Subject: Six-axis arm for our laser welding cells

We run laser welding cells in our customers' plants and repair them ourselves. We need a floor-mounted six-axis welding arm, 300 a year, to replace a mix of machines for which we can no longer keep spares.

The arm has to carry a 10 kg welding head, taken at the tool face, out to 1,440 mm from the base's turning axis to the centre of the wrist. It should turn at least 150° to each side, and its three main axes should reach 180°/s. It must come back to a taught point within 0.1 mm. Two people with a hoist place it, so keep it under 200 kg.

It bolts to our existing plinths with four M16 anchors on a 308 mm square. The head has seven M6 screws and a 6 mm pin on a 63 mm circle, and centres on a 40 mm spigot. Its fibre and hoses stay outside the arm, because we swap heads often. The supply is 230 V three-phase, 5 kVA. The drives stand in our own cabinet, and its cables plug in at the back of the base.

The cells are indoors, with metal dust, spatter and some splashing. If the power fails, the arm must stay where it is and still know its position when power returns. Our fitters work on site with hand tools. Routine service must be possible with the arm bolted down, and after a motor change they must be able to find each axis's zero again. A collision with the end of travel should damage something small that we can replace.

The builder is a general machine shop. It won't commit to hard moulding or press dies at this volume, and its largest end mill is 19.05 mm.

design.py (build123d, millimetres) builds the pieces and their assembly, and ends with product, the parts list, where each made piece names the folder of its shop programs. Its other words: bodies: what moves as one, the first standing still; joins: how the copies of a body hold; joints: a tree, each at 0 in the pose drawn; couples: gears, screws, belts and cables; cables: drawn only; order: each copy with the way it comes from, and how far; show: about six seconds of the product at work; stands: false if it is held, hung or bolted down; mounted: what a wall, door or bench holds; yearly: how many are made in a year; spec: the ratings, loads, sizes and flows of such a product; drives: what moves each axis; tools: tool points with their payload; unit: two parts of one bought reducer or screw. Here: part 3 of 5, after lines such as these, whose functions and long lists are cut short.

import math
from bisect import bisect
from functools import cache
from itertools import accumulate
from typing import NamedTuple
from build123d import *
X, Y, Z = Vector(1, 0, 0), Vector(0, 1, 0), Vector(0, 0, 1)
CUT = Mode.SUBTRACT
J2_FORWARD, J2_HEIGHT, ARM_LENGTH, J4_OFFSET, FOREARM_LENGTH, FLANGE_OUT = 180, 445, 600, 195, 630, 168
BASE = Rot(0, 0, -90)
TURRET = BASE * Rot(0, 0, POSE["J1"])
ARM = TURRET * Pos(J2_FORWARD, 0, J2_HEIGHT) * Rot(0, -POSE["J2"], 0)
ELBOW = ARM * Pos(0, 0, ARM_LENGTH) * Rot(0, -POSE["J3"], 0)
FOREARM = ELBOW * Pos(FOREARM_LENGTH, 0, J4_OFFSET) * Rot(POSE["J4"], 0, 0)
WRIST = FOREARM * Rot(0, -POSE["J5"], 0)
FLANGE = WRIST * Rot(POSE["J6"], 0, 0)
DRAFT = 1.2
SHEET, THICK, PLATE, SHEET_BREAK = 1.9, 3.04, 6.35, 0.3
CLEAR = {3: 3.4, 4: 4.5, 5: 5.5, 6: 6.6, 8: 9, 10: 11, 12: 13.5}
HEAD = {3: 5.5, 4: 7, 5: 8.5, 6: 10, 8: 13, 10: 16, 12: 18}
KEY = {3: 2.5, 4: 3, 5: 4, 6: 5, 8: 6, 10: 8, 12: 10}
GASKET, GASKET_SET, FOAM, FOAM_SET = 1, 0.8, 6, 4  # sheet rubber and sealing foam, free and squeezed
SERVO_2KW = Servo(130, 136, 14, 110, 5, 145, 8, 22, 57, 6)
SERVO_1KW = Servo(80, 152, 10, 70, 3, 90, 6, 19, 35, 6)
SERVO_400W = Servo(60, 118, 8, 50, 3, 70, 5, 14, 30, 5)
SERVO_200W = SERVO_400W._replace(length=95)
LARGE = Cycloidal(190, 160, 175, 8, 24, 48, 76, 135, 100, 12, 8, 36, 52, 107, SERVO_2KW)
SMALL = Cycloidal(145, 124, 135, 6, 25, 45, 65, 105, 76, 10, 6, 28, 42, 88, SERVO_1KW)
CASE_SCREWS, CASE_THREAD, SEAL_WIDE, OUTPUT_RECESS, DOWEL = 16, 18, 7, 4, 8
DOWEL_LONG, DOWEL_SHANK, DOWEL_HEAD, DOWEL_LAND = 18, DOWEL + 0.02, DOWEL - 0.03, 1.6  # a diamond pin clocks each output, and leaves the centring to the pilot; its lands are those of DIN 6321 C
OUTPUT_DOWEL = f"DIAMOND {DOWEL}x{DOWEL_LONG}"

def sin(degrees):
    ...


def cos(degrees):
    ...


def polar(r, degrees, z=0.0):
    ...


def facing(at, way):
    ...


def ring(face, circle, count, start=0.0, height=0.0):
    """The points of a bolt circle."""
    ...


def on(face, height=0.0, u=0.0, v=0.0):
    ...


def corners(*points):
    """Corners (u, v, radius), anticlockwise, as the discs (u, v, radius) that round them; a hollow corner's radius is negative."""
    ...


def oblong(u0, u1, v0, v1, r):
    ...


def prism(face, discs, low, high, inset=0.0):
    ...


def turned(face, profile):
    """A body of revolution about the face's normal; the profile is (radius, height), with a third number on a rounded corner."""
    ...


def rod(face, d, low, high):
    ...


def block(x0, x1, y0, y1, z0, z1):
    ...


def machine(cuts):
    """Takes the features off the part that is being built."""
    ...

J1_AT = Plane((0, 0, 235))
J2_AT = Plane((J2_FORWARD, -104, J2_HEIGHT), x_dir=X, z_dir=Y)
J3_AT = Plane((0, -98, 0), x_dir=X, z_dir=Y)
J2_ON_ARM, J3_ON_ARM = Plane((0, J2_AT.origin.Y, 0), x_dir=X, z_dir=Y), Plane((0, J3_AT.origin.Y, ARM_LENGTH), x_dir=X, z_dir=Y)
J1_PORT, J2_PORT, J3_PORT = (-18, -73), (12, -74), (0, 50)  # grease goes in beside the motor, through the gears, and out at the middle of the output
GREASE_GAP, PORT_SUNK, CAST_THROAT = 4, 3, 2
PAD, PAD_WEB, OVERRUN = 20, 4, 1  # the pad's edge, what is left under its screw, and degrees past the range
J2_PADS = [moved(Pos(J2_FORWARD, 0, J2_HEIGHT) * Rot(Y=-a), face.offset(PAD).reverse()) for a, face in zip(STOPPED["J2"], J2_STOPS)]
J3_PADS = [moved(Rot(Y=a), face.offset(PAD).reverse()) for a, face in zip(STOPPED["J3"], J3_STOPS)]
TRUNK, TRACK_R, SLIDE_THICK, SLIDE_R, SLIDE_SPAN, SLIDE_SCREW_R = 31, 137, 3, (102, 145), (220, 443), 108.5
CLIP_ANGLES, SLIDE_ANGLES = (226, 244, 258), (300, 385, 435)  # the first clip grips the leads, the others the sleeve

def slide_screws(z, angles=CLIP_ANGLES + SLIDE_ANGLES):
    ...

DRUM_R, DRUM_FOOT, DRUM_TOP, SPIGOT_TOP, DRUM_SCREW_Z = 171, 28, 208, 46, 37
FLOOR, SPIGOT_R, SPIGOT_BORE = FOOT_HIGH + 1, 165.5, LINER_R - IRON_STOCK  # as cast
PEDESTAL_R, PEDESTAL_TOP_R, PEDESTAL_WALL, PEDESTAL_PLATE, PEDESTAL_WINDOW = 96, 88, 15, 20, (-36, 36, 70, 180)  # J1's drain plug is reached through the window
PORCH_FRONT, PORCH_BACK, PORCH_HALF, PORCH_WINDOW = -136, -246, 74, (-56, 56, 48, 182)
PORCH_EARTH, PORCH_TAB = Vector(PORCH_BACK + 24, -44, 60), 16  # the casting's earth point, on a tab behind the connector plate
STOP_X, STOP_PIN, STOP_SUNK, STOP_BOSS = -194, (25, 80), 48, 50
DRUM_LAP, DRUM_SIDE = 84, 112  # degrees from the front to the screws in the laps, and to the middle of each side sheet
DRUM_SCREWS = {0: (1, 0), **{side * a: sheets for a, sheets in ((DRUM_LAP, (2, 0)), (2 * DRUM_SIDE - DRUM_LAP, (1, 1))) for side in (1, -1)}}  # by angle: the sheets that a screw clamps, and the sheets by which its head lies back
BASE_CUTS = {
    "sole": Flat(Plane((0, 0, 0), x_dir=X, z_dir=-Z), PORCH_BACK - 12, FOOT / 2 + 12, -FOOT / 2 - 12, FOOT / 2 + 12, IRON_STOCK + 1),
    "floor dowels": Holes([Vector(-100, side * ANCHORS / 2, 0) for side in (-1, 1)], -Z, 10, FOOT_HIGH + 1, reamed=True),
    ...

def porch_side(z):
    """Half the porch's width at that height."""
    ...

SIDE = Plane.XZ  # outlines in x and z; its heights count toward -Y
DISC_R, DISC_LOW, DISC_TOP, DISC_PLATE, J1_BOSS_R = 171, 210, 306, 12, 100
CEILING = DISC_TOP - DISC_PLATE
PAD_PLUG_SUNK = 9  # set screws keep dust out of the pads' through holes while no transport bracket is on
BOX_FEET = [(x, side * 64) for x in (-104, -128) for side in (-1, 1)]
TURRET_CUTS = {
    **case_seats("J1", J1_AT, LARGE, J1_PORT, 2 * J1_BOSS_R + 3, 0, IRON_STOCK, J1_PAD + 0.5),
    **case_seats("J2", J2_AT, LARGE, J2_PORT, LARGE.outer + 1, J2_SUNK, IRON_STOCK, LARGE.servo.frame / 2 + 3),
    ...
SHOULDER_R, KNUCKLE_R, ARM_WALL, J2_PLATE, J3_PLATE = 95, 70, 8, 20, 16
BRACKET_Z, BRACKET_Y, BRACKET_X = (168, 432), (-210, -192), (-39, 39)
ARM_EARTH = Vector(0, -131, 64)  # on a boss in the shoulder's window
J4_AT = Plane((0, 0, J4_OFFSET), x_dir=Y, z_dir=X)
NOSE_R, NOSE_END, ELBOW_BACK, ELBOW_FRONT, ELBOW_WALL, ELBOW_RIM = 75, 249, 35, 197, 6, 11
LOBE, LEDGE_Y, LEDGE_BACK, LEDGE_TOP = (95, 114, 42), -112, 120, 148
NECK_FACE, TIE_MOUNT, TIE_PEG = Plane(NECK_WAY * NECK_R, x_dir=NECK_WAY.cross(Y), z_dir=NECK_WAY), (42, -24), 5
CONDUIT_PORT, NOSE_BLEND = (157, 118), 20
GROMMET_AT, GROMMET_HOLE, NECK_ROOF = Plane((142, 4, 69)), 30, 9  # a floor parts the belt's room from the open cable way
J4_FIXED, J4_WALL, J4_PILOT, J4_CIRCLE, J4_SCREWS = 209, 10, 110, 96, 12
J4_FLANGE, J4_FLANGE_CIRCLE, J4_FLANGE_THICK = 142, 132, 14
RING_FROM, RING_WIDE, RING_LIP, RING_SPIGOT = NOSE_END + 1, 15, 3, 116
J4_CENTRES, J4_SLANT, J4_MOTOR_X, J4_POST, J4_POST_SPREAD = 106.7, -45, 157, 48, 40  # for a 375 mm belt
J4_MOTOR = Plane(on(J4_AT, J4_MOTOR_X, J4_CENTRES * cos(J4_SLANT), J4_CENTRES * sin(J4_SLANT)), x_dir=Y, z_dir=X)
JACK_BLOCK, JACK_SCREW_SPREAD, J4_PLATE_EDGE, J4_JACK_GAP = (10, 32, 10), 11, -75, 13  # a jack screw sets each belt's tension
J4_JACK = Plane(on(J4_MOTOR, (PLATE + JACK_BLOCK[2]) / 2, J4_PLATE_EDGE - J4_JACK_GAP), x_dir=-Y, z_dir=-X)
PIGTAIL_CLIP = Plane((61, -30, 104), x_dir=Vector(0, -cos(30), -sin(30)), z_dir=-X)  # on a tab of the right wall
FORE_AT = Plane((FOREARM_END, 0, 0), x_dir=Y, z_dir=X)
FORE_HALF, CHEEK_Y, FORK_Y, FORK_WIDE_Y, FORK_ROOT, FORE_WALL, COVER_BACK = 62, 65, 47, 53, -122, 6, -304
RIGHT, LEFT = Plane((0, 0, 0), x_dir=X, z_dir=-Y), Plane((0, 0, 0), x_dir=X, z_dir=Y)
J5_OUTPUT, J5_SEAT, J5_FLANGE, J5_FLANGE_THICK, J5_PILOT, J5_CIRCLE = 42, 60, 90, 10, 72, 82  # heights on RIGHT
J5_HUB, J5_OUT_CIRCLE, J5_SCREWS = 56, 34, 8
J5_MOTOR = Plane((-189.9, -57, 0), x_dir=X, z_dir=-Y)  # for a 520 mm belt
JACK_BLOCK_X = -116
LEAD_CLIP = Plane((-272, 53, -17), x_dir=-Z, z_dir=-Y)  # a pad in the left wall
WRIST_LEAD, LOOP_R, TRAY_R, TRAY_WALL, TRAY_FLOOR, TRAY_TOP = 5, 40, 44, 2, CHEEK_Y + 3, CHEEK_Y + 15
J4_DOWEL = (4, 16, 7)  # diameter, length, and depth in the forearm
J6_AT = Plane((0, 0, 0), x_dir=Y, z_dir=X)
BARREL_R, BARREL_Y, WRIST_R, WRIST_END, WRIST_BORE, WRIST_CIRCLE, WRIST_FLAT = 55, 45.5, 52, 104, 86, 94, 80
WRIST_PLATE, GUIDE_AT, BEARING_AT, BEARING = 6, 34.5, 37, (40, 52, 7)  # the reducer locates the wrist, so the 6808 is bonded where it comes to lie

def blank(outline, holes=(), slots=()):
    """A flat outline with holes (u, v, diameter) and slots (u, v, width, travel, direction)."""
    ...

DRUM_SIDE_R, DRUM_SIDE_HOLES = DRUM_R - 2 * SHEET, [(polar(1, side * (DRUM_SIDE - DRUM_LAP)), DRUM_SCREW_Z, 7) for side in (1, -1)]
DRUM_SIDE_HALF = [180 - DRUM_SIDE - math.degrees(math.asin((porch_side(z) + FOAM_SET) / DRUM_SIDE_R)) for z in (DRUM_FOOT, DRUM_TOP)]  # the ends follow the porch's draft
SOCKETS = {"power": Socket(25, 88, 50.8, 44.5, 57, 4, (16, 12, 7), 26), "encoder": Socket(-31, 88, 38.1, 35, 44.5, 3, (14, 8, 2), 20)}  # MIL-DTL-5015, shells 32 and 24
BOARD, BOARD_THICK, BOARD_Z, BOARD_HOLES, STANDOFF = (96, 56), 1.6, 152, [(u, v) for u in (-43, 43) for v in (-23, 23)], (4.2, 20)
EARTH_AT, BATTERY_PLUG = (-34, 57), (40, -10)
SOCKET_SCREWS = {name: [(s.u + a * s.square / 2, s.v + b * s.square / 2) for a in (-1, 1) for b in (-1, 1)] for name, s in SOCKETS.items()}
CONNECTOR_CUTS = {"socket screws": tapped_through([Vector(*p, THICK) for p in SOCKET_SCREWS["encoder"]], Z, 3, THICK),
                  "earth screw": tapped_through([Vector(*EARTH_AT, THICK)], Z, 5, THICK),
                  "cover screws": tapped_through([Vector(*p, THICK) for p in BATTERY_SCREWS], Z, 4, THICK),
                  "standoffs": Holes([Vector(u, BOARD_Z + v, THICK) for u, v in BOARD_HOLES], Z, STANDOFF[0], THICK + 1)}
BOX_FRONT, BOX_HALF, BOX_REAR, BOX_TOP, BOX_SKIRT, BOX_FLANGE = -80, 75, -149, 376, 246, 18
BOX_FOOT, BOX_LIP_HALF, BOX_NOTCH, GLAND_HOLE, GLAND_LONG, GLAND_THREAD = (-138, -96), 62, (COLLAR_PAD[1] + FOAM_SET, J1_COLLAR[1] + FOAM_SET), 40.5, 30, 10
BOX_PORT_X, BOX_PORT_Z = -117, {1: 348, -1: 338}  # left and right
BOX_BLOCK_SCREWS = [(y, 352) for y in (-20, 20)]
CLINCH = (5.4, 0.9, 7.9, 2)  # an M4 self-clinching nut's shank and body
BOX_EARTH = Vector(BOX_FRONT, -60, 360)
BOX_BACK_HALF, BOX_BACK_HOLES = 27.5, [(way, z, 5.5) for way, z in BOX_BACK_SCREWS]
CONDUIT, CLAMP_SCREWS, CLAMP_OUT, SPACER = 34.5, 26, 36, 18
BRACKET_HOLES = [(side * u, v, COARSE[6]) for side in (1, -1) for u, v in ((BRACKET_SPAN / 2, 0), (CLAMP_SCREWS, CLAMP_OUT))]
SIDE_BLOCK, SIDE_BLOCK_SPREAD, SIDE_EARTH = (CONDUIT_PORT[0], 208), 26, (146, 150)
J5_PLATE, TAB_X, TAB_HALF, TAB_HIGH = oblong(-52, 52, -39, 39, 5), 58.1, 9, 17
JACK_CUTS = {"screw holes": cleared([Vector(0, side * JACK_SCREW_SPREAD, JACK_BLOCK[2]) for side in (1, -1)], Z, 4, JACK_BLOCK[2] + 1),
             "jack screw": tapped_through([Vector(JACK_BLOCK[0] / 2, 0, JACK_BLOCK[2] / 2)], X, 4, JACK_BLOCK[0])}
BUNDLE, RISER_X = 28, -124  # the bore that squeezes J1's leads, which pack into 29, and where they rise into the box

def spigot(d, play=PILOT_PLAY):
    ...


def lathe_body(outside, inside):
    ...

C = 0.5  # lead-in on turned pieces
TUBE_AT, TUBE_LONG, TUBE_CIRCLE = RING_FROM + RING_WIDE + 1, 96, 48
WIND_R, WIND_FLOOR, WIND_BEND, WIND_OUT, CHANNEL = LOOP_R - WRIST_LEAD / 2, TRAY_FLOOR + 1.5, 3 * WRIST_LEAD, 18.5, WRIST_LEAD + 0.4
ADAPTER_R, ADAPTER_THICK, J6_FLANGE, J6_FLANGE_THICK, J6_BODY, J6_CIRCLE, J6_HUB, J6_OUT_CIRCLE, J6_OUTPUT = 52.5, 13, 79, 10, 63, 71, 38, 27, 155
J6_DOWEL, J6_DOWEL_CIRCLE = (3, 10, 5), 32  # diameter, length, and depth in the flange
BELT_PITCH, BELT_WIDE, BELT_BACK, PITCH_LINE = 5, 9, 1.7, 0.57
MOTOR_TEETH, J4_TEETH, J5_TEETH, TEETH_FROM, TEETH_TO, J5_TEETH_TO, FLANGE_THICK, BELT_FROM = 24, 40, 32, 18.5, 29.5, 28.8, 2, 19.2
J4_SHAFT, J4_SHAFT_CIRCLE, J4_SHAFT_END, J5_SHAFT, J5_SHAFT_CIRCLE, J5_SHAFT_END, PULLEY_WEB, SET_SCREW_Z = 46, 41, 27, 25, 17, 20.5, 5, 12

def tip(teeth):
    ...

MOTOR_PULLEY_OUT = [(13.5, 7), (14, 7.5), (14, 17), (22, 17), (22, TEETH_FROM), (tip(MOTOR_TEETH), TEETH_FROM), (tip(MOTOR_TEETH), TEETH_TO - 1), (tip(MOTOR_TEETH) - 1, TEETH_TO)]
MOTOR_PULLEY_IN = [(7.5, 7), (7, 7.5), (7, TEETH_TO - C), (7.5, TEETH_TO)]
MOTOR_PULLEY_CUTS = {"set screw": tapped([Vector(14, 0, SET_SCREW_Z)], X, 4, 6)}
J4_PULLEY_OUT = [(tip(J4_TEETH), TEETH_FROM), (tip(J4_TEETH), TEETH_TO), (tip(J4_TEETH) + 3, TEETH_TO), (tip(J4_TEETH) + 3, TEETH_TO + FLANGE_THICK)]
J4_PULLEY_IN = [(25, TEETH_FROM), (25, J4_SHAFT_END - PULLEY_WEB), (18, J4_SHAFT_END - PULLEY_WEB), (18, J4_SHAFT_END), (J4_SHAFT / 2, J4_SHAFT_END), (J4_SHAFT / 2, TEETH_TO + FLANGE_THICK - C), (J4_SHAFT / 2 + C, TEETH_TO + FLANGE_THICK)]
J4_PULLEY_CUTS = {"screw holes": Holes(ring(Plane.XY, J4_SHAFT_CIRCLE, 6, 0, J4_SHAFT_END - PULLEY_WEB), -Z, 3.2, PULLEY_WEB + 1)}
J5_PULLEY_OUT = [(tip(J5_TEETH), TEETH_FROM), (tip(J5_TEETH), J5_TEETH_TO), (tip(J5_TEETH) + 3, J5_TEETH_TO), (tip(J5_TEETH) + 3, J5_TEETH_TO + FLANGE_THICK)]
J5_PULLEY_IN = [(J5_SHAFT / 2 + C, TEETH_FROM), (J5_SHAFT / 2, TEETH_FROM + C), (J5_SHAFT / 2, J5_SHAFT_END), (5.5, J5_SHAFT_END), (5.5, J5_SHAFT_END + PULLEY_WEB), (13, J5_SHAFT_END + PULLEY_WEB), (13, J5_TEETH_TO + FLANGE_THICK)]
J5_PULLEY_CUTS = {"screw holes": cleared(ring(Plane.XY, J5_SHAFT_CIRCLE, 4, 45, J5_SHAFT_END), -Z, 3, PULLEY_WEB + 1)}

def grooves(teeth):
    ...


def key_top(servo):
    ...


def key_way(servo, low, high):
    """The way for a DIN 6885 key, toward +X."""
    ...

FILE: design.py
def make_motor_pulley():
    with BuildPart() as pulley:
        revolve(lathe_body(MOTOR_PULLEY_OUT, MOTOR_PULLEY_IN), Axis.Z)
        extrude(Pos(Z=TEETH_FROM) * grooves(MOTOR_TEETH), TEETH_TO - TEETH_FROM, mode=CUT)
        add(key_way(SERVO_400W, 0, TEETH_TO + 1), mode=CUT)
        machine(MOTOR_PULLEY_CUTS)
    return pulley.part


def make_j4_pulley():
    with BuildPart() as pulley:
        revolve(lathe_body(J4_PULLEY_OUT, J4_PULLEY_IN), Axis.Z)
        extrude(Pos(Z=TEETH_FROM) * grooves(J4_TEETH), TEETH_TO - TEETH_FROM, mode=CUT)
        machine(J4_PULLEY_CUTS)
    return pulley.part


def make_j5_pulley():
    with BuildPart() as pulley:
        revolve(lathe_body(J5_PULLEY_OUT, J5_PULLEY_IN), Axis.Z)
        extrude(Pos(Z=TEETH_FROM) * grooves(J5_TEETH), J5_TEETH_TO - TEETH_FROM, mode=CUT)
        machine(J5_PULLEY_CUTS)
    return pulley.part


def make_belt(teeth, centres):
    """The driven pulley lies along +X. The belt's back lies on the pulleys' tips, and its teeth are left off"""
    wheels = [(0, 0, tip(MOTOR_TEETH)), (centres, 0, tip(teeth))]
    with BuildPart() as belt:
        add(prism(Plane.XY, wheels, BELT_FROM, BELT_FROM + BELT_WIDE, -BELT_BACK))
        add(prism(Plane.XY, wheels, 0, 40, -0.02), mode=CUT)
    return belt.part


# ---- Servo motors: z = 0 is the flange, the shaft points to +z
CAP, CAP_LONG, CAP_CIRCLE, TIE_SCREW, POWER_BOX, POWER_BOX_Z, ENCODER_GLAND = 82, 35, 95, (33, 57), 74, -98, (-15, -155)  # the 130 mm frame's encoder cap and cable entries
BRAKE_CIRCLE = 102  # the screws in its end cover that hold the brake
POWER_AT = Plane((0, -POWER_BOX, POWER_BOX_Z), x_dir=X, z_dir=-Y)
ENCODER_AT = Plane((ENCODER_GLAND[0], -CAP / 2, ENCODER_GLAND[1]), x_dir=X, z_dir=-Y)
PLUG_SEATS = {SERVO_1KW: [Plane((40, 12, z), x_dir=-Y, z_dir=X) for z in (-74, -136)],
              SERVO_400W: [Plane((-30, 0, z), x_dir=-Y, z_dir=-X) for z in (-62, -104)],
              SERVO_200W: [Plane((-8, v, -SERVO_200W.length), x_dir=X, z_dir=-Z) for v in (-8, 8)]}
PLUG_NOSES = {"Power plug": [(-6, -4), (6, -4), (6, 2), (4, 4), (-6, 4)], "Encoder plug": [(-6, -4), (6, -4), (6, 4), (-4, 4), (-6, 2)]}  # neither fits the other's socket


def quarters(*points):
    return [(u * cos(a) - v * sin(a), u * sin(a) + v * cos(a), *rest) for a in (0, 90, 180, 270) for u, v, *rest in points]

def end_screws(servo):
    """Thread and places of the screws on a motor's end cover."""
    if servo is SERVO_2KW:
        return [(5, [Vector(*p, -servo.length) for p in quarters((TIE_SCREW[0], TIE_SCREW[1]))]), (3, ring(Plane.XY, CAP_CIRCLE, 4, 28, -servo.length - 4)), (3, ring(POWER_AT, 42, 4, 45)),
                (4, ring(Plane.XY, BRAKE_CIRCLE, 3, 72, -servo.length))]
    return [(3, [Vector(*p, -servo.length) for p in quarters((17, 35))])] if servo is SERVO_1KW else []


def motor_bays(servo):
    """The bore, and where stator, brake and encoder lie along it"""
    room = servo.length - servo.flange - 10
    at = [-servo.flange - f * room for f in ((0.03, 0.72, 0.76, 1) if servo is SERVO_2KW else (0.03, 0.52, 0.56, 0.78))]
    return 0.76 * servo.frame, at[:2], at[2:], (-servo.length - 6, -servo.length - 24) if servo is SERVO_2KW else (at[3] - 3, at[3] - 0.2 * room)


def make_motor_case(servo):
    half, screw = servo.frame / 2, servo.circle / 2 * cos(45)
    notch, bore, encoder = screw - HEAD[servo.screw] / 2 - 2, motor_bays(servo)[0], motor_bays(servo)[3]
    with BuildPart() as case:
        add(prism(Plane.XY, corners(*quarters((half, 0.84 * half, 2), (0.84 * half, half, 2))), -servo.flange, 0))
        add(prism(Plane.XY, corners(*quarters((half, notch, 2), (notch + 1, notch + 1, 0.07 * servo.frame), (notch, half, 2))), -servo.length, -servo.flange))
        add([rod(Plane((u, v, 0)), 0.05 * servo.frame, 12 - servo.length, -servo.flange - 4) for u, v in quarters((half + 0.6, notch * 0.72), (half + 0.6, -notch * 0.72))], mode=CUT)
        add(turned(Plane.XY, [(0, 0), (spigot(servo.pilot), 0), (spigot(servo.pilot), servo.pilot_high - C), (spigot(servo.pilot) - C, servo.pilot_high), (0, servo.pilot_high)]))
        add([rod(facing(p, Z), CLEAR[servo.screw], -servo.flange - 1, 1) for p in ring(Plane.XY, servo.circle, 4, 45)], mode=CUT)
        if servo is SERVO_2KW:
            end = -servo.length
            add(turned(Plane.XY, [(0, end), (CAP / 2 + 3, end), (CAP / 2 + 3, end - 4), (CAP / 2, end - 4), (CAP / 2 - 1, end - CAP_LONG, 4), (0, end - CAP_LONG)]))
            add([rod(facing(p, Z), 10, 0, 4) for p in end_screws(servo)[1][1]])
            add(prism(ENCODER_AT, oblong(-12, 12, -11, 10, 2), -16, 0))
            add(prism(POWER_AT, oblong(-21, 21, -21, 21, 4), half - POWER_BOX - 1, 0))
            add([rod(Plane.XY, 60, encoder[1] - 3, end - 2), rod(POWER_AT, 16, -10, 1), rod(ENCODER_AT, 12, -8, 1)], mode=CUT)
        add([rod(Plane.XY, bore, 9 - servo.length, -servo.flange), rod(Plane.XY, servo.shaft + 0.1, -servo.length - 3 if servo is SERVO_2KW else -20, 10)], mode=CUT)
        add([rod(facing(p, POWER_AT.z_dir if k == 2 else -Z), d, -10, 1) for k, (d, spots) in enumerate(end_screws(servo)) for p in spots], mode=CUT)
        add([Solid.extrude(seat * Face(Wire.make_polygon(nose)), seat.z_dir * -4) for seat, nose in zip(PLUG_SEATS.get(servo, ()), PLUG_NOSES.values())], mode=CUT)
    return case.part


def make_motor_stator(servo):
    bore, (front, back), *_ = motor_bays(servo)
    coil = 0.07 * servo.frame
    return turned(Plane.XY, [(0.3 * bore, back), (0.45 * bore, back, 2), (0.45 * bore, back + coil), (bore / 2, back + coil), (bore / 2, front - coil), (0.45 * bore, front - coil), (0.45 * bore, front, 2), (0.3 * bore, front)])


def make_motor_rotor(servo):
    bore, (front, back), _, encoder = motor_bays(servo)
    shaft, core, end, key = servo.shaft / 2 - 0.005, 0.3 * bore - 0.6, servo.shaft_long, servo.key
    with BuildPart() as rotor:
        add(turned(Plane.XY, [(0, encoder[1] + 3), (shaft, encoder[1] + 3), (shaft, back + 5), (core, back + 5), (core, front - 5), (shaft, front - 5), (shaft, end - C), (shaft - C, end), (0, end)]))
        add(prism(facing((0, 0, 0), X), [(0, end - 2 - key / 2, key / 2 - 0.01), (0, servo.pilot_high + 5 + key / 2, key / 2 - 0.01)], 0, key_top(servo)))
        add(rod(Plane.XY, shaft_screw(servo), end - 18, end + 1), mode=CUT)
    return rotor.part


def shaft_screw(servo):
    return 6 if servo.shaft > 14 else 5


def make_motor_brake(servo):
    bore, _, (front, back), _ = motor_bays(servo)
    hub = servo.shaft / 2 + 0.5
    return turned(Plane.XY, [(hub, back), (bore / 2, back), (bore / 2, front - 5), (0.36 * bore, front - 5), (0.36 * bore, front - 3), (0.46 * bore, front - 3), (0.46 * bore, front), (hub, front)])


def make_motor_encoder(servo):
    bore, _, _, (front, back) = motor_bays(servo)
    r, hub = 30 if servo is SERVO_2KW else bore / 2, servo.shaft / 2 + 0.5
    return turned(Plane.XY, [(0, back), (r - 3, back), (r - 3, front - 2), (r, front - 2), (r, front), (hub, front), (hub, back + 2), (0, back + 2)])


def make_motor_plug(name):
    with BuildPart() as plug:
        add(prism(Plane.XY, oblong(-9, 9, -7, 7, 2), 0, 13))
        add(rod(facing((0, 0, 7), X), 10, 0, 16))
        add(Solid.extrude(Face(Wire.make_polygon(PLUG_NOSES[name])), Z * -4))
    return plug.part


def make_gland(thread, flats, long, into, bore):
    """A cable or conduit gland; its thread points to -z."""
    with BuildPart() as gland:
        with BuildSketch():
            RegularPolygon(flats / 2, 6, major_radius=False)
        extrude(amount=0.25 * long)
        add(turned(Plane.XY, [(0, -into), (thread / 2, -into), (thread / 2, 0), (0.47 * flats, 0), (0.47 * flats, long, 0.09 * flats), (0, long)]))
        if thread < 20:
            with BuildSketch(Plane.XY.offset(0.4 * long)):
                RegularPolygon(flats / 2, 6, major_radius=False)
            extrude(amount=0.35 * long)
        add(rod(Plane.XY, bore, -into - 1, long + 1), mode=CUT)
    return gland.part


def make_gland_nut():
    with BuildPart() as nut:
        with BuildSketch():
            RegularPolygon(23, 8, major_radius=False)
            Circle(20, mode=CUT)
        extrude(amount=6)
    return nut.part


# ---- Cycloidal reducers, from the output face toward the motor
def main_bearings(unit):
    return 9, unit.length - 18


def make_cycloidal_case(unit):
    pilot, outer, race, pins, groove = spigot(unit.pilot), unit.outer / 2, unit.output / 2 + 2, unit.output / 2 - 5, unit.flange_to + 6
    front, back = main_bearings(unit)
    with BuildPart() as case:
        add(turned(Plane.XY, [(race - 1.5, 5), (pilot - 1, 5), (pilot, 6), (pilot, unit.flange_from), (outer - C, unit.flange_from), (outer, unit.flange_from + C), (outer, unit.flange_to), (pilot, unit.flange_to), (pilot, groove), (pilot - 1.6, groove),
                              (pilot - 1.6, groove + 2.8), (pilot, groove + 2.8), (pilot, unit.length - 1), (pilot - 1, unit.length), (race, unit.length), (race, back), (pins, back), (pins, front + 12), (race, front + 12), (race, front), (race - 1.5, front)]))
        add([rod(facing(p, Z), CLEAR[unit.screw], unit.flange_from - 1, unit.flange_to + 1) for p in ring(Plane.XY, unit.circle, CASE_SCREWS, 180 / CASE_SCREWS)], mode=CUT)
    return case.part


def make_main_bearing(unit):
    return turned(Plane.XY, [(unit.output / 2 - 7.95, 0), (unit.output / 2 + 2, 0, 1), (unit.output / 2 + 2, 12, 1), (unit.output / 2 - 7.95, 12)])


def gear_heights(unit):
    """The input gear's pinion end, screw seat, the floor of its bore, and its hub's end."""
    shaft_end = unit.motor_at - unit.servo.shaft_long
    return 4, shaft_end - (38 if unit is LARGE else 43), shaft_end, unit.motor_at - unit.servo.pilot_high - 1


def make_cycloidal_output(unit):
    r, race, hub, stem, groove = spigot(unit.output), unit.output / 2 - 8, unit.hub / 2, unit.hub / 2 - 5, unit.hub / 2 + 4
    front, back = main_bearings(unit)
    step = gear_heights(unit)[2] - 7
    with BuildPart() as carrier:
        add(turned(Plane.XY, [(stem + 1.5, 0), (groove, 0), (groove, 1.6), (groove + 2.8, 1.6), (groove + 2.8, 0), (r - C, 0), (r, C), (r, front - 0.05), (race, front - 0.05), (race, back + 12.05), (r - 2, back + 12.05),
                              (r - 2, unit.length), (hub + 1.5, unit.length), (hub + 1.5, step), (stem + 1.5, step)]))
        add([rod(facing(p, Z), unit.out_screw, -1, 24) for p in ring(Plane.XY, unit.out_circle, unit.out_count, 180 / unit.out_count)], mode=CUT)
        add(rod(facing(ring(Plane.XY, unit.out_circle, 1)[0], Z), DOWEL, -1, 10), mode=CUT)
    return carrier.part


def make_input_gear(unit):
    end, seat, floor, top = gear_heights(unit)
    hub, stem, shaft = unit.hub / 2, unit.hub / 2 - 5, unit.servo.shaft / 2
    with BuildPart() as gear:
        add(turned(Plane.XY, [(5.5, end), (stem - 1, end), (stem, end + 1), (stem, floor - 6), (hub, floor - 6), (hub, top - 1.5), (hub - 0.7, top), (shaft + C, top), (shaft, top - C), (shaft, floor), (3.3, floor), (3.3, seat), (5.5, seat)]))
        add(key_way(unit.servo, floor, top + 1), mode=CUT)
    return gear.part


def make_shaft_seal(unit):
    """Its free size: the rubber jacket is 0.25 over its seat and the lip 0.5 under the hub."""
    hub, outer = unit.hub / 2, (unit.seal + 0.25) / 2
    return turned(Plane.XY, [(hub + 0.6, 0.5), (hub + 2.5, 0.5), (hub + 2.5, 5), (outer - 2, 5), (outer - 2, 0), (outer, 0), (outer, SEAL_WIDE), (hub + 1, SEAL_WIDE), (hub - 0.25, 1.5)])


def make_sealing_cap():
    """It shuts the bore through which J6's shaft screw is reached"""
    return turned(Plane.XY, [(0, -1.5), (3.5, -1.5), (3.5, -4), (4.7, -4), (5.35, -3), (5.35, 0), (0, 0)])


def make_o_ring(bore, cord):
    return Solid.make_torus((bore + cord) / 2, cord / 2)


# ---- Strain wave reducers: circular spline with bearing race, flexspline with output, wave generator
J4_OUTPUT = RING_FROM + RING_WIDE - RING_LIP
J6_SEAT = WRIST_END + ADAPTER_THICK
J4_INPUT, J5_INPUT, J6_INPUT = J4_MOTOR_X + J4_SHAFT_END, J5_SHAFT_END - J5_MOTOR.origin.Y, WRIST_END + SERVO_200W.shaft_long
WAVE_HOLES = {  # circle, count, first angle, thread or hole, from, to
    "J4 circular spline": [(J4_CIRCLE, J4_SCREWS, 15, 5, J4_FIXED, J4_FIXED + 12)],
    "J4 flexspline": [(J4_FLANGE_CIRCLE, J4_SCREWS, 15, CLEAR[5], J4_OUTPUT - J4_FLANGE_THICK, J4_OUTPUT), (TUBE_CIRCLE, 4, 45, 3, TUBE_AT, TUBE_AT - 8),
                      (J4_FLANGE_CIRCLE, 1, 0, J4_DOWEL[0] + 0.02, J4_OUTPUT, J4_OUTPUT - 7)],
    "J4 wave generator": [(J4_SHAFT_CIRCLE, 6, 0, 3, J4_INPUT, J4_INPUT + 9)],
    "J5 circular spline": [(J5_CIRCLE, J5_SCREWS, 22.5, CLEAR[4], J5_SEAT, J5_SEAT + J5_FLANGE_THICK)],
    "J5 flexspline": [(J5_OUT_CIRCLE, J5_SCREWS, 22.5, 5, J5_OUTPUT, J5_OUTPUT + 10.5)],
    "J5 wave generator": [(J5_SHAFT_CIRCLE, 4, 45, 3, J5_INPUT, J5_INPUT - 9)],
    "J6 circular spline": [(J6_CIRCLE, 8, 22.5, CLEAR[4], J6_SEAT, J6_SEAT + J6_FLANGE_THICK), (J6_CIRCLE, 8, 0, CLEAR[3], J6_SEAT + 3, J6_SEAT + J6_FLANGE_THICK)],
    "J6 flexspline": [(J6_OUT_CIRCLE, 8, 22.5, 4, J6_OUTPUT, J6_OUTPUT - 10.5), (J6_DOWEL_CIRCLE, 1, 0, J6_DOWEL[0] + 0.02, J6_OUTPUT, J6_OUTPUT - 6)],
    "J6 wave generator": [],
}
WAVE_PROFILES = {
    "J4 circular spline": [(23.05, J4_FIXED), (spigot(J4_PILOT) - C, J4_FIXED), (spigot(J4_PILOT), J4_FIXED + C), (spigot(J4_PILOT), 214), (59, 214), (59, 247.9), (56, 247.9), (56, 252), (58, 252), (58, 257), (44, 257), (44, 232), (41.1, 232), (41.1, 215), (23.05, 215)],
    "J4 flexspline": [(56.05, 248), (spigot(J4_FLANGE), 248), (spigot(J4_FLANGE), J4_OUTPUT - C), (spigot(J4_FLANGE) - C, J4_OUTPUT), (50, J4_OUTPUT), (50, TUBE_AT), (17.05, TUBE_AT), (17.05, 257), (23.05, 257), (23.05, 250), (40, 250), (40, 217), (41, 217),
                      (41, 257.05), (58.05, 257.05), (58.05, 251.95), (56.05, 251.95)],
    "J4 wave generator": [(18, J4_INPUT), (spigot(J4_SHAFT) - C, J4_INPUT), (spigot(J4_SHAFT), J4_INPUT + C), (spigot(J4_SHAFT), 218), (39.9, 218), (39.9, 231), (spigot(J4_SHAFT), 231), (spigot(J4_SHAFT), 256.9), (18, 256.9)],
    "J5 circular spline": [(28.05, 47.5), (spigot(J5_PILOT) - C, 47.5), (spigot(J5_PILOT), 48), (spigot(J5_PILOT), J5_SEAT), (J5_FLANGE / 2, J5_SEAT), (J5_FLANGE / 2, J5_SEAT + J5_FLANGE_THICK), (32, J5_SEAT + J5_FLANGE_THICK), (32, 73.5), (12.55, 73.5), (12.55, 70), (26.1, 70),
                           (26.1, 60), (28.05, 60), (28.05, 55.05), (31.05, 55.05), (31.05, 49.95), (28.05, 49.95)],
    "J5 flexspline": [(0, J5_OUTPUT), (spigot(J5_HUB) - C, J5_OUTPUT), (spigot(J5_HUB), J5_OUTPUT + C), (spigot(J5_HUB), 50), (31, 50), (31, 55), (26, 55), (26, 69), (25.2, 69), (25.2, 56), (0, 56)],
    "J5 wave generator": [(0, 57), (12.48, 57), (12.48, 61), (25.1, 61), (25.1, 69), (12.48, 69), (12.48, J5_INPUT - C), (12, J5_INPUT), (0, J5_INPUT)],
    "J6 circular spline": [(22.1, J6_SEAT - 3), (spigot(50) - C, J6_SEAT - 3), (spigot(50), J6_SEAT - 2.5), (spigot(50), J6_SEAT), (J6_FLANGE / 2, J6_SEAT), (J6_FLANGE / 2, J6_SEAT + J6_FLANGE_THICK - C), (J6_FLANGE / 2 - C, J6_SEAT + J6_FLANGE_THICK), (J6_BODY / 2, J6_SEAT + J6_FLANGE_THICK),
                           (J6_BODY / 2, 136), (J6_BODY / 2 - C, 136.5), (J6_BODY / 2, 137), (J6_BODY / 2, 151), (J6_BODY / 2 - 1, 152), (22.05, 152), (22.05, 149.05), (25.05, 149.05), (25.05, 143.95), (23, 143.95), (23, 127), (22.1, 127)],
    "J6 flexspline": [(5, 143), (21.2, 143), (21.2, 117), (22, 117), (22, 144), (25, 144), (25, 149), (22, 149), (22, 152), (spigot(J6_HUB), 152), (spigot(J6_HUB), J6_OUTPUT - C), (spigot(J6_HUB) - C, J6_OUTPUT), (5, J6_OUTPUT)],
    "J6 wave generator": [(7, 111), (13, 111), (13, 118), (21.1, 118), (21.1, 126), (13, 126), (13, J6_INPUT + 3), (2.75, J6_INPUT + 3), (2.75, J6_INPUT), (7, J6_INPUT)],
}


def make_wave_part(name):
    with BuildPart() as part:
        add(turned(Plane.XY, WAVE_PROFILES[name]))
        for circle, count, start, d, *span in WAVE_HOLES[name]:
            add([rod(facing(p, Z), d, *sorted(span)) for p in ring(Plane.XY, circle, count, start)], mode=CUT)
        if name == "J6 wave generator":
            add(key_way(SERVO_200W, 110, J6_INPUT), mode=CUT)
    return part.part


def make_bearing_ring(outer):
    bore, outside, wide = BEARING
    middle = (bore + outside) / 4
    inner, r = (middle + 0.05, outside / 2) if outer else (bore / 2, middle)
    ball = [(middle + 0.05 * outer, 2), (middle + 1.2 + 0.05 * outer, wide / 2), (middle + 0.05 * outer, wide - 2)]
    return turned(Plane.XY, [(inner, 0), (r, 0, 0.3), (r, wide, 0.3), (inner, wide), *ball[::-1]] if outer else [(inner, 0, 0.3), (r, 0), *ball, (r, wide), (inner, wide, 0.3)])


# ---- Harness parts
BACKSHELL, SOCKET_FLANGE = 36, 3


def socket_flange(s, *holes):
    return blank(oblong(-s.flange / 2, s.flange / 2, -s.flange / 2, s.flange / 2, 4), [*holes, *((*p, CLEAR[s.screw]) for p in quarters((s.square / 2, s.square / 2)))])


def make_socket_gasket(name):
    with BuildPart() as seal:
        extrude(socket_flange(SOCKETS[name], (0, 0, SOCKETS[name].shell + 0.6)), GASKET)
    return seal.part


def make_socket(name):
    """Behind the flange, a backshell whose saddle clamps the leads."""
    s, r, bore = SOCKETS[name], SOCKETS[name].shell / 2, SOCKETS[name].bore / 2
    with BuildPart() as socket:
        extrude(socket_flange(s), SOCKET_FLANGE)
        add(turned(Plane.XY, [(bore, -BACKSHELL), (bore + 3, -BACKSHELL), (bore + 3, 10 - BACKSHELL), (r - 2, -16), (r - 2, -6), (r, -6), (r, 21), (r - 1, 22), (r - 2.5, 22), (r - 2.5, 8), (0, 8), (0, -14), (bore, -14)]))
        add([block(*sorted((side * (bore + 1), side * (bore + 8))), -4, 4, -BACKSHELL, 8 - BACKSHELL) for side in (1, -1)])
        add(block(-1.2, 1.2, r - 4, r - 2, 8, 20))
        add([rod(facing(p, Z), 1.6, 8, 17) for k, count in enumerate(s.pins) for p in ring(Plane.XY, (s.shell - 13) * (1 - 0.33 * k), count)])
    return socket.part


def make_grommet():
    """Split, with a hole for each of J3's leads."""
    r, lip = GROMMET_HOLE / 2 + 0.5, GROMMET_HOLE / 2 + 3
    with BuildPart() as grommet:
        add(turned(Plane.XY, [(0, -3), (r - 1, -3), (lip - 1, 0), (r, 0), (r, NECK_ROOF), (lip, NECK_ROOF), (lip, NECK_ROOF + 2.5, 1), (0, NECK_ROOF + 2.5)]))
        add([rod(Plane((0, y, 0)), d, -4, NECK_ROOF + 4) for d, y in J3_LEADS], mode=CUT)
    return grommet.part


J3_LEADS = [(7, -4), (6, 4)]  # diameter, and place across the neck
SHOULDER_LEADS = [(11, 0, -6.2), (7, -9.5, 0), (11, 0, 6.2), (7, 9.5, 0)]  # diameter and place in the left gland: power and encoder of J1, then of J2
ARM_LEADS = [(7, 0, 0), *((6, p.X, p.Y) for p in ring(Plane.XY, 19, 7)), (3, -14, 0)]  # those of J3 to J6 in the arm's conduit, and the earth wire
J6_LEADS = [(WRIST_LEAD, 0, side * (WIND_OUT - WIND_BEND)) for side in (-1, 1)]  # in the lead guide
INSERT_LONG, INSERT_SQUEEZE = 8, 0.8
BOX_BLOCK = (-142, 28, 338, 370)  # rear x, half width, low and high z
ELBOW_BLOCK = (26, 54, 19, 30)  # from and to behind the side plate, half width and height


def make_insert(bore, leads):
    """A slit rubber plug that seals a bore and grips each lead, at its free size"""
    with BuildPart() as insert:
        add(rod(Plane.XY, bore + 2 * INSERT_SQUEEZE, 0, INSERT_LONG))
        add([rod(Plane((u, v, 0)), d, 0, INSERT_LONG) for d, u, v in leads], mode=CUT)
    return insert.part


def make_box_connector():
    rear, half, low, high = BOX_BLOCK
    with BuildPart() as connector:
        add(prism(Plane.XY, oblong(rear, BOX_FRONT - SHEET, -half, half, 2), low, high))
        add([block(rear + 6, -98, y - 4, y + 4, high - 3, high) for y in range(-20, 21, 10)], mode=CUT)
        add([rod(facing((BOX_FRONT - SHEET, *p), -X), 4, 0, 10) for p in BOX_BLOCK_SCREWS], mode=CUT)
    return connector.part


def make_elbow_connector():
    near, far, half, high = ELBOW_BLOCK
    with BuildPart() as connector:
        add(prism(Plane.XY, oblong(-half, half, -high, high, 2), -far, -near))
        for v in (-SIDE_BLOCK_SPREAD, SIDE_BLOCK_SPREAD):
            add(prism(Plane.XY, oblong(-6, 6, v - 4, v + 4, 2), -near - 6, 0))
            add(rod(Plane((0, v, 0)), 4, -10, 0), mode=CUT)
    return connector.part


CLAMP_HALF, CLAMP_SEAT = 29, 19  # DIN 3015-1, group 5


def make_clamp_half():
    """Its parting face lies on z = 0."""
    with BuildPart() as half:
        extrude(blank(oblong(-35.5, 35.5, -15, 15, 4), [(side * CLAMP_SCREWS, 0, CLEAR[6]) for side in (1, -1)]), CLAMP_HALF)
        add([rod(Plane.XZ, CONDUIT, -20, 20), *(rod(Plane((side * CLAMP_SCREWS, 0, 0)), 11.5, CLAMP_SEAT, CLAMP_HALF) for side in (1, -1))], mode=CUT)
    return half.part


class Clip(NamedTuple):
    """A rubber-lined loop, whose middle lies that far from its screw."""
    d: float
    reach: float
    screw: int

    @property
    def loop(self):
        return Vector(-self.reach, 0, self.d / 2 + 3)


CLIP_THICK = 2
CLIPS = {"Hose clip": Clip(15, 19, 6),  # on the arm, for the welding head's hoses
         "Coil clip": Clip(11, 17, 6),  # at each end of the length that J4 twists; the wrist's four leads pack into 12
         "Bundle clip": Clip(BUNDLE, TRACK_R - SLIDE_SCREW_R, 5), "Trunk clip": Clip(TRUNK, TRACK_R - SLIDE_SCREW_R, 5)}


def make_clip(size):
    with BuildPart() as clip:
        extrude(blank(oblong(-size.reach - 7, 7, -7.5, 7.5, 3), [(0, 0, CLEAR[size.screw])]), CLIP_THICK)
        add(rod(facing(size.loop, Y), size.d + 5, -7.5, 7.5))
        add(rod(facing(size.loop, Y), size.d, -8, 8), mode=CUT)
    return clip.part


def bundle_planes(stations, across=X):
    """A section at each station, square to the arc through it and its neighbours, and without twist."""
    points, planes = [Vector(*s[:3]) for s in stations], []
    legs = [b - a for a, b in zip(points, points[1:])]
    for spot, before, after in zip(points, legs[:1] + legs, legs + legs[-1:]):
        way = (before / before.length ** 2 + after / after.length ** 2).normalized()
        across = (across - way * across.dot(way)).normalized()
        planes.append(Plane(spot, x_dir=across, z_dir=way))
    return planes


def make_sleeve(stations):
    """A fabric sleeve round leads and their plugs, through stations (x, y, z, diameter)."""
    planes = bundle_planes(stations)
    ends = [planes[0].offset(-0.5), *planes[1:-1], planes[-1].offset(0.5)]
    with BuildPart() as sleeve:
        add(Solid.make_loft([Wire.make_circle(s[3] / 2, plane) for s, plane in zip(stations, planes)]))
        add(Solid.make_loft([Wire.make_circle(s[3] / 2 - 1.2, plane) for s, plane in zip(stations, ends)]), mode=CUT)
    return sleeve.part


def make_cable_tie(d):
    with BuildPart() as tie:
        add(turned(Plane.XY, [(d / 2, -2), (d / 2 + 1.3, -2), (d / 2 + 1.3, 2), (d / 2, 2)]))
        add(block(-3, 3, d / 2 + 0.5, d / 2 + 5.5, -3.2, 3.2))
    return tie.part


LOCK_WASHER, LUG_THICK, LUG_LONG = (5.3, 10, 0.6), 0.8, 17


def make_earth_lug():
    with BuildPart() as lug:
        extrude(blank([(0, 0, 5), (LUG_LONG - 5, 0, 2)], [(0, 0, 5.3)]), LUG_THICK)
        add(rod(facing(Z * 2.5, X), 4.6, LUG_LONG - 8, LUG_LONG))
        add(rod(facing(Z * 2.5, X), 3, LUG_LONG - 6, LUG_LONG), mode=CUT)
    return lug.part


STOP_BUFFER = (STOP_PIN[0] - 0.3, 32, STOP_PIN[1] - STOP_SUNK)  # the free size of a sleeve on J1's stop pin


def make_stop_pad():
    with BuildPart() as pad:
        Box(PAD, PAD, PAD, align=(Align.CENTER, Align.CENTER, Align.MIN))
        with Locations(Z * PAD):
            CounterBoreHole(CLEAR[4] / 2, (HEAD[4] + 0.5) / 2, PAD - PAD_WEB)
    return pad.part


OUTLET_LONG, OUTLET_OUT = 16, 26


def make_conduit_outlet():
    """It shuts round the conduit, and lets the arm's earth wire out."""
    with BuildPart() as outlet:
        add([rod(Plane.XY, CONDUIT + 6, -OUTLET_LONG / 2, OUTLET_LONG / 2), rod(LEFT, 9, 0, OUTLET_OUT)])
        add([rod(Plane.XY, CONDUIT, -OUTLET_LONG, OUTLET_LONG), rod(LEFT, 3, 0, OUTLET_OUT)], mode=CUT)
    return outlet.part


def make_grease_plug():
    with BuildPart() as plug:
        add(turned(Plane.XY, [(0, -6.5), (3.5, -6.5), (4, -6), (4, 0), (6, 0), (6, 2.5, 0.6), (0, 2.5)]))
        with BuildSketch(Plane.XY.offset(2.5)):
            RegularPolygon(2, 6, major_radius=False)
        extrude(amount=-5, mode=CUT)
    return plug.part


# ---- Standard parts
def make_screw(kind, d, long):
    shank = [(0, -long), (0.38 * d, -long), (d / 2, min(0.12 * d, 0.6) - long), (d / 2, 0)]
    with BuildPart() as screw:
        if kind == "ISO4762":
            top, flats, deep = d, KEY[d], 0.55 * d
            add(turned(Plane.XY, [*shank, (HEAD[d] / 2, 0), (HEAD[d] / 2, 0.9 * d), (0.45 * HEAD[d], d), (0, d)]))
        elif kind == "ISO7380":
            top, flats, deep = 0.55 * d, {3: 2, 4: 2.5, 5: 3}[d], 0.33 * d
            add(turned(Plane.XY, [*shank, (0.95 * d, 0), (0.95 * d, 0.08 * d), (0.76 * d, 0.36 * d, 0.6 * d), (0.39 * d, top), (0, top)]))
        elif kind == "ISO4026":
            top, flats, deep = 0, d / 2, min(0.48 * d, 0.39 * long)
            add(turned(Plane.XY, [*shank, (0, 0)]))
        else:
            top, flats, deep = 0.7 * d, HEAD[d], 0.7 * d
            add(turned(Plane.XY, [*shank, (0, 0)]))
        with BuildSketch(Plane.XY.offset(top)):
            RegularPolygon(flats / 2, 6, major_radius=False)
        extrude(amount=-deep, mode=Mode.ADD if kind == "ISO4017" else CUT)
    return screw.part


def make_nut(d, locking=False):
    flats, high, collar = {4: (7, 3.2, 5), 5: (8, 4.7, 6.2), 6: (10, 5.2, 7)}[d]
    with BuildPart() as nut:
        with BuildSketch():
            RegularPolygon(flats / 2, 6, major_radius=False)
            Circle(d / 2, mode=CUT)
        extrude(amount=high)
        if locking:
            add(turned(Plane.XY, [(d / 2, high), (0.47 * flats, high), (0.4 * flats, collar), (d / 2, collar)]))
    return nut.part


def make_clinch_nut(d):
    shank, sunk, body, high = CLINCH
    return turned(Plane.XY, [(d / 2, -sunk), (shank / 2, -sunk), (shank / 2, 0), (body / 2, 0), (body / 2, high), (d / 2, high)])


WASHER = {4: (4.3, 9, 0.8), 5: (5.3, 10, 1), 6: (6.4, 12, 1.6)}


def make_bush(bore, outside, long):
    return turned(Plane.XY, [(bore / 2, 0), (outside / 2, 0), (outside / 2, long), (bore / 2, long)])


def make_dowel(d, long):
    return turned(Plane.XY, [(0, 0), (0.4 * d, 0), (d / 2, 0.1 * d), (d / 2, long - 0.1 * d), (0.4 * d, long), (0, long)])


def make_diamond_pin(d, long):
    """Its upper half is ground to a sliding fit and relieved to two lands, which look along Y. It is pressed in with X toward the joint's axis."""
    with BuildPart() as pin:
        add(make_dowel(DOWEL_SHANK, long))
        with BuildSketch(Plane.XY.offset(long / 2)):
            Circle(d)
            Polygon((0.4 * d, 0), (DOWEL_LAND / 2, d / 2), (-DOWEL_LAND / 2, d / 2), (-0.4 * d, 0), (-DOWEL_LAND / 2, -d / 2), (DOWEL_LAND / 2, -d / 2), align=None, mode=CUT)
        extrude(amount=long / 2, mode=CUT)
        add(turned(Plane.XY, [(DOWEL_HEAD / 2, long / 2), (d, long / 2), (d, long), (DOWEL_HEAD / 2, long)]), mode=CUT)
    return pin.part


def make_standard(name):
    kind, size = name.split()
    sizes = [int(n) for n in size.lstrip("M").split("x")]
    makers = {"ISO4032": make_nut, "ISO10511": lambda d: make_nut(d, True), "CLINCH": make_clinch_nut, "ISO7089": lambda d: make_bush(*WASHER[d]),
              "ISO2338": make_dowel, "DIAMOND": make_diamond_pin, "ORING": make_o_ring, "STANDOFF": lambda d, long: make_bush(d, STANDOFF[0], long)}
    return makers[kind](*sizes) if kind in makers else make_screw(kind, *sizes)


# ---- Where everything sits
def at(frame, plane):
    return frame * Location(plane)


def point(frame, p=(0, 0, 0)):
    return (frame * Pos(*p)).position


def axis(frame, way=Z):
    return point(frame, way) - frame.position


def listed(vector):
    return [round(v, 5) + 0.0 for v in vector]


LINKS = {"base": BASE, "turret": TURRET, "lower arm": ARM, "elbow": ELBOW, "forearm": FOREARM, "wrist": WRIST, "flange": FLANGE}
CYCLOIDAL = {"J1": LARGE, "J2": LARGE, "J3": SMALL}
SERVO = {"J1": SERVO_2KW, "J2": SERVO_2KW, "J3": SERVO_1KW, "J4": SERVO_400W, "J5": SERVO_200W, "J6": SERVO_200W}
HOUSED_IN = {"J1": "turret", "J2": "turret", "J3": "elbow", "J4": "elbow", "J5": "forearm", "J6": "wrist"}
OUTPUT_ON = {"J1": "base", "J2": "lower arm", "J3": "lower arm", "J4": "forearm", "J5": "wrist", "J6": "flange"}
SEAT = {"J1": at(TURRET, J1_AT), "J2": at(TURRET, J2_AT), "J3": at(ELBOW, J3_AT), "J4": at(ELBOW, J4_AT), "J5": at(FOREARM, RIGHT), "J6": at(WRIST, J6_AT)}
OUTPUT = {"J1": at(BASE, J1_AT), "J2": at(ARM, J2_ON_ARM), "J3": at(ARM, J3_ON_ARM), "J4": at(FOREARM, FORE_AT.offset(-RING_FROM - RING_WIDE)), "J5": at(WRIST, RIGHT), "J6": at(FLANGE, J6_AT)}
MOTOR = {**{j: SEAT[j] * Pos(Z=unit.motor_at) * Rot(X=180) for j, unit in CYCLOIDAL.items()},
         "J4": at(ELBOW, J4_MOTOR), "J5": at(FOREARM, J5_MOTOR) * Rot(Z=180), "J6": SEAT["J6"] * Pos(Z=WRIST_END) * Rot(Z=180)}
PULLEY = {"J4": SEAT["J4"] * Pos(Z=J4_MOTOR_X), "J5": SEAT["J5"] * Pos(Z=-J5_MOTOR.origin.Y)}
MAIN, SMALL_MOTORS = ("J1", "J2"), ("J3", "J4", "J5", "J6")
PLUGS = {j: [at(MOTOR[j], seat) for seat in PLUG_SEATS[SERVO[j]]] for j in SMALL_MOTORS}
GREASE_PLUGS = [*(SEAT[j] * Pos(*port, unit.motor_at - PORT_SUNK) for (j, unit), port in zip(CYCLOIDAL.items(), (J1_PORT, J2_PORT, J3_PORT))),
                *(OUTPUT[j] * Pos(Z=-plate) * Rot(X=180) for j, plate in zip(CYCLOIDAL, (PEDESTAL_PLATE, J2_PLATE, J3_PLATE)))]
DRUM_SIDES = [BASE * Rot(Z=side * DRUM_SIDE) for side in (1, -1)]
DRUM_STRIPS = [BASE * Pos(polar(DRUM_SIDE_R + SHEET / 2, DRUM_SIDE + DRUM_SIDE_HALF[0]).X - 1, side * porch_side(SPIGOT_TOP), SPIGOT_TOP) * Rot(X=side * DRAFT) * Rot(Z=side * 90) for side in (1, -1)]
BACK_STRIPS = [TURRET * Rot(Z=side * (BOX_BACK_HALF - 1.4)) * Pos(-DISC_R, 0, DISC_TOP + FOAM) for side in (1, -1)]
SLIDES = [("base", FLOOR + SLIDE_THICK, Z), ("turret", CEILING - SLIDE_THICK, -Z)]  # each ring's link, its face, and the way that looks

SLIDE_CLIPS = [[at(LINKS[body], Plane(polar(SLIDE_SCREW_R, a, z), x_dir=polar(-1, a), z_dir=way)) for a in CLIP_ANGLES] for body, z, way in SLIDES]
PANEL = at(BASE, Plane((PORCH_BACK - GASKET_SET, 0, 0), x_dir=-Y, z_dir=-X))
BOARD_AT, BATTERY_AT = PANEL * Pos(0, BOARD_Z, THICK - STANDOFF[1] - BOARD_THICK) * Rot(Z=180), PANEL * Pos(Z=THICK + GASKET_SET)
SOCKET_AT = {name: PANEL * Pos(s.u, s.v, THICK + GASKET_SET) for name, s in SOCKETS.items()}
SIDE_AT = at(ELBOW, SIDE.offset(GASKET_SET - LEDGE_Y))
EARTH_POINTS = [PANEL * Pos(*EARTH_AT) * Rot(X=180), TURRET * Pos(*BOX_FEET[1], DISC_TOP + SHEET) * Rot(Z=-90), SIDE_AT * Pos(*SIDE_EARTH) * Rot(X=180) * Rot(Z=-90),
                at(TURRET, Plane(BOX_EARTH - X * SHEET, x_dir=Y, z_dir=-X)), at(BASE, Plane(PORCH_EARTH, x_dir=Y, z_dir=-X)), at(ARM, Plane(ARM_EARTH, x_dir=Z, z_dir=-Y))]
DRUM_WASHERS = [at(BASE, facing(polar(DRUM_R - over * SHEET, a, DRUM_SCREW_Z), polar(1, a))) for a, (_, over) in DRUM_SCREWS.items()]
STOP_PADS = {"J2": [at(TURRET, face) for face in J2_PADS], "J3": [at(ELBOW, face) for face in J3_PADS]}
LUGS = [place * Pos(Z=LOCK_WASHER[2]) for place in EARTH_POINTS]
REAR_AT = at(ELBOW, Plane.YZ.offset(ELBOW_BACK - GASKET_SET - SHEET))
GLANDS = [(at(TURRET, facing((BOX_PORT_X, side * BOX_HALF, z), Y * side)), SHEET) for side, z in BOX_PORT_Z.items()] + [(SIDE_AT * Pos(*CONDUIT_PORT, THICK), THICK)]
INSERTS = [place * Pos(Z=-GLAND_THREAD) for place, _ in GLANDS]
BRACKETS = [at(ARM, Plane((0, y - SPACER, z), x_dir=X * side, z_dir=-Y)) for y, z, side in zip(BRACKET_Y, BRACKET_Z, (-1, 1))]
CLAMPS = [place * Pos(0, CLAMP_OUT, -SPACER - CLAMP_HALF) for place in BRACKETS]
SPACERS = [place * Pos(u, v, -SPACER) for place in BRACKETS for u, v, _ in BRACKET_HOLES]
HOSE_CLIPS = [place * Pos(BRACKET_X[1] * side, 0, THICK) * Rot(Z=90 - 90 * side) for place, side in zip(BRACKETS, (-1, 1))]
COIL_CLIPS = [at(FOREARM, LEAD_CLIP), at(ELBOW, PIGTAIL_CLIP)]
OUTLET_AT, TRAY_AT, WIND_AT = ARM * Pos(point(ARM.inverse() * CLAMPS[0]) + Z * (15 + OUTLET_LONG / 2)), at(FOREARM, LEFT), at(WRIST, LEFT)
COVERS = [at(FOREARM, face.offset(CHEEK_Y + GASKET_SET)) for face in (LEFT, RIGHT)]
J5_PLATE_AT, GUIDE_INSERT = at(FOREARM, J5_MOTOR), at(WRIST, LEFT.offset(GUIDE_AT + C))
JACKS = {"J4": (at(ELBOW, J4_JACK), -J4_JACK_GAP), "J5": (at(FOREARM, RIGHT) * Pos(JACK_BLOCK_X, 0, CHEEK_Y), J5_MOTOR.origin.X + TAB_X - JACK_BLOCK_X)}  # each block, and where its screw's tip bears
RING_AT, TUBE_PLACE, TOOL_AT = OUTPUT["J4"] * Pos(Z=RING_FROM), OUTPUT["J4"] * Pos(Z=TUBE_AT), OUTPUT["J6"] * Pos(Z=FLANGE_OUT)
SLEEVE_FREE = CONDUIT + 0.8  # the gland squeezes the sleeve's end
SHOULDER_SLEEVE = [*((BOX_PORT_X, y, BOX_PORT_Z[1], SLEEVE_FREE) for y in (84, 96, 108)), (-114, 128, 344, 36), (-103, 152, 333, 41), (-82, 174, 318, 48), (-46, 194, 303, 43), (-8, 203, 298, 49), (20, 200, 304, 34), (36, 196, 310, 27)]
ELBOW_SLEEVE = [(*on(NECK_FACE, high, along, across), d) for along, across, high, d in ((80, -6, 10, 18), (62, -13, 14, 22), (*TIE_MOUNT, 20, 28), (19, -44, 31, 40), (-2, -64, 42, 25), (-16, -76, 48, 18))]
TIES = [(TURRET, SHOULDER_SLEEVE, 6), (TURRET, SHOULDER_SLEEVE, 8), (ELBOW, ELBOW_SLEEVE, 2), (ELBOW, ELBOW_SLEEVE, 4)]
TIE_AT, TIE_D = [at(frame, bundle_planes(stations)[n]) for frame, stations, n in TIES], [stations[n][3] + 0.6 for _, stations, n in TIES]


def make_mounting_tie():
    """A cable tie with a ribbed peg, drawn in the elbow's frame."""
    plane, peg = bundle_planes(ELBOW_SLEEVE)[2], facing(on(NECK_FACE, 0, *TIE_MOUNT), NECK_FACE.z_dir)
    with BuildPart() as tie:
        add([rod(plane, TIE_D[2] + 2.6, -2, 2), rod(peg, 9, 0, 10), rod(peg, TIE_PEG + 0.1, -5, 2)])
        add(rod(plane, TIE_D[2], -20, 20), mode=CUT)
    return tie.part


class Fastening(NamedTuple):
    body: str
    part: str
    places: list


def seated(body, part, frame, spots, way=Z, lift=0.0):
    return Fastening(body, part, [at(frame, facing(Vector(p) + way * lift, way)) for p in spots])


def into(body, part, cut, grip=0.0, frame=None):
    """A standard part over each of those holes, its head that far above them."""
    return seated(body, part, frame or LINKS[body], cut.spots, cut.way, grip)


def cycloidal_fastenings(j, plate, case, output, motor, shaft, rings):
    unit, house, link = CYCLOIDAL[j], HOUSED_IN[j], OUTPUT_ON[j]
    return {
        f"{j} case ring": seated(house, f"ORING {rings[0]}x2", SEAT[j], [Z * (unit.flange_to + 7.4)]),
        f"{j} output ring": seated(link, f"ORING {rings[1]}x2", OUTPUT[j], [Z * 0.8]),
        f"{j} case screws": seated(house, f"ISO4762 M{unit.screw}x{case}", SEAT[j], ring(Plane.XY, unit.circle, CASE_SCREWS, 180 / CASE_SCREWS, unit.flange_from), -Z),
        f"{j} shaft screw": seated(f"{j} rotor", f"ISO4762 M6x{shaft}", SEAT[j], [Z * gear_heights(unit)[1]], -Z),
        f"{j} dowel": seated(link, OUTPUT_DOWEL, OUTPUT[j], ring(Plane.XY, unit.out_circle, 1, 0, -DOWEL_LONG / 2)),
        f"{j} output screws": seated(link, f"ISO4762 M{unit.out_screw}x{output}", OUTPUT[j], ring(Plane.XY, unit.out_circle, unit.out_count, 180 / unit.out_count, -plate), -Z),
        **motor_screws(j, motor),
        **{f"{j} end screws {k + 1}": seated(house, f"ISO4762 M{d}x{2 * d if d < 5 else 8}", MOTOR[j], spots, POWER_AT.z_dir if k == 2 else -Z) for k, (d, spots) in enumerate(end_screws(unit.servo))},
    }


def motor_screws(j, long):
    servo = SERVO[j]
    return {f"{j} motor screws": seated(HOUSED_IN[j], f"ISO4762 M{servo.screw}x{long}", MOTOR[j], ring(Plane.XY, servo.circle, 4, 45, -servo.flange), -Z)}


def jack_fastenings(j):
    body, (place, tip_at) = HOUSED_IN[j], JACKS[j]
    return {f"{j} jack block screws": into(body, "ISO4762 M4x16", JACK_CUTS["screw holes"], 0, place),
            f"{j} jack screw": seated(body, "ISO4017 M4x30", place, [(tip_at + 30, 0, JACK_BLOCK[2] / 2)], X),
            f"{j} jack nut": into(body, "ISO4032 M4", JACK_CUTS["jack screw"], 0, place)}


def flat_spots(spots, z):
    return [Vector(*p[:2], z) for p in spots]


# Cap screws at reducers and motors are grade 12.9; in and on aluminium they get the torque of grade 8.8.
# Screws without a lock nut or a serrated washer go in with medium threadlocker, and motor and reducer flanges on face sealant; neither film is drawn
FASTENINGS = {
    **cycloidal_fastenings("J1", PEDESTAL_PLATE, 40, 40, 25, 50, (157, 44)),
    **cycloidal_fastenings("J2", J2_PLATE, 40, 40, 25, 50, (157, 44)),
    **cycloidal_fastenings("J3", J3_PLATE, 35, 35, 20, 55, (121, 36)),
    **{f"drum screw {k + 1}": seated("base", "ISO7380 M5x12", place, [Z * LOCK_WASHER[2]]) for k, place in enumerate(DRUM_WASHERS)},
    **{f"{body} ring screws": seated(body, "ISO4762 M5x8", LINKS[body], slide_screws(z, SLIDE_ANGLES), way) for body, z, way in SLIDES},
    **{f"{body} clip screws": seated(body, "ISO4762 M5x10", LINKS[body], slide_screws(z, CLIP_ANGLES), way, CLIP_THICK) for body, z, way in SLIDES},
    "bottom cover screws": into("base", "ISO7380 M4x10", BASE_CUTS["bottom cover screws"], SHEET),
    "stop pin": into("base", "ISO2338 {}x{}".format(*STOP_PIN), BASE_CUTS["knock-out hole"]),
    "panel screws": into("base", "ISO4762 M5x12", BASE_CUTS["connector plate screws"], GASKET_SET + THICK),
    "power socket screws": seated("base", "ISO4762 M4x16", PANEL, flat_spots(SOCKET_SCREWS["power"], THICK + GASKET_SET + SOCKET_FLANGE)),
    "power socket nuts": seated("base", "ISO10511 M4", PANEL, flat_spots(SOCKET_SCREWS["power"], 0), -Z),
    "socket screws": into("base", "ISO4762 M3x10", CONNECTOR_CUTS["socket screws"], GASKET_SET + SOCKET_FLANGE, PANEL),
    "earth washer": into("base", "ISO7089 M5", CONNECTOR_CUTS["earth screw"], 0, PANEL),
    "earth screw": into("base", "ISO4762 M5x12", CONNECTOR_CUTS["earth screw"], WASHER[5][2], PANEL),
    "earth nut": seated("base", "ISO4032 M5", PANEL, [Vector(EARTH_AT)], -Z, LOCK_WASHER[2] + LUG_THICK),
    "standoffs": seated("base", f"STANDOFF M3x{STANDOFF[1]}", PANEL, CONNECTOR_CUTS["standoffs"].spots, -Z),
    "board screws": seated("base", "ISO4762 M3x6", BOARD_AT, flat_spots(BOARD_HOLES, 0), -Z),
    "battery cover screws": into("base", "ISO7380 M4x10", CONNECTOR_CUTS["cover screws"], GASKET_SET + THICK, PANEL),
    **{f"{body} earth stud": seated(body, "ISO4762 M5x10", place, [Z * LUG_THICK]) for body, place in zip(("base", "lower arm"), LUGS[4:])},
    **{f"{j} pad screw {k + 1}": seated(HOUSED_IN[j], "ISO4762 M4x12", place, [Z * PAD_WEB]) for j, places in STOP_PADS.items() for k, place in enumerate(places)},
    **{f"{name} pad plugs": into("turret", "ISO4026 M12x10", TURRET_CUTS[f"lifting pads {name}"], -PAD_PLUG_SUNK) for name in ("left", "right")},
    "box screws": seated("turret", "ISO4762 M5x12", TURRET, [Vector(*p, DISC_TOP + SHEET + (LOCK_WASHER[2] + LUG_THICK) * (k == 1)) for k, p in enumerate(BOX_FEET)]),
    "box connector screws": seated("turret", "ISO7380 M4x10", TURRET, [Vector(BOX_FRONT, *p) for p in BOX_BLOCK_SCREWS], X),
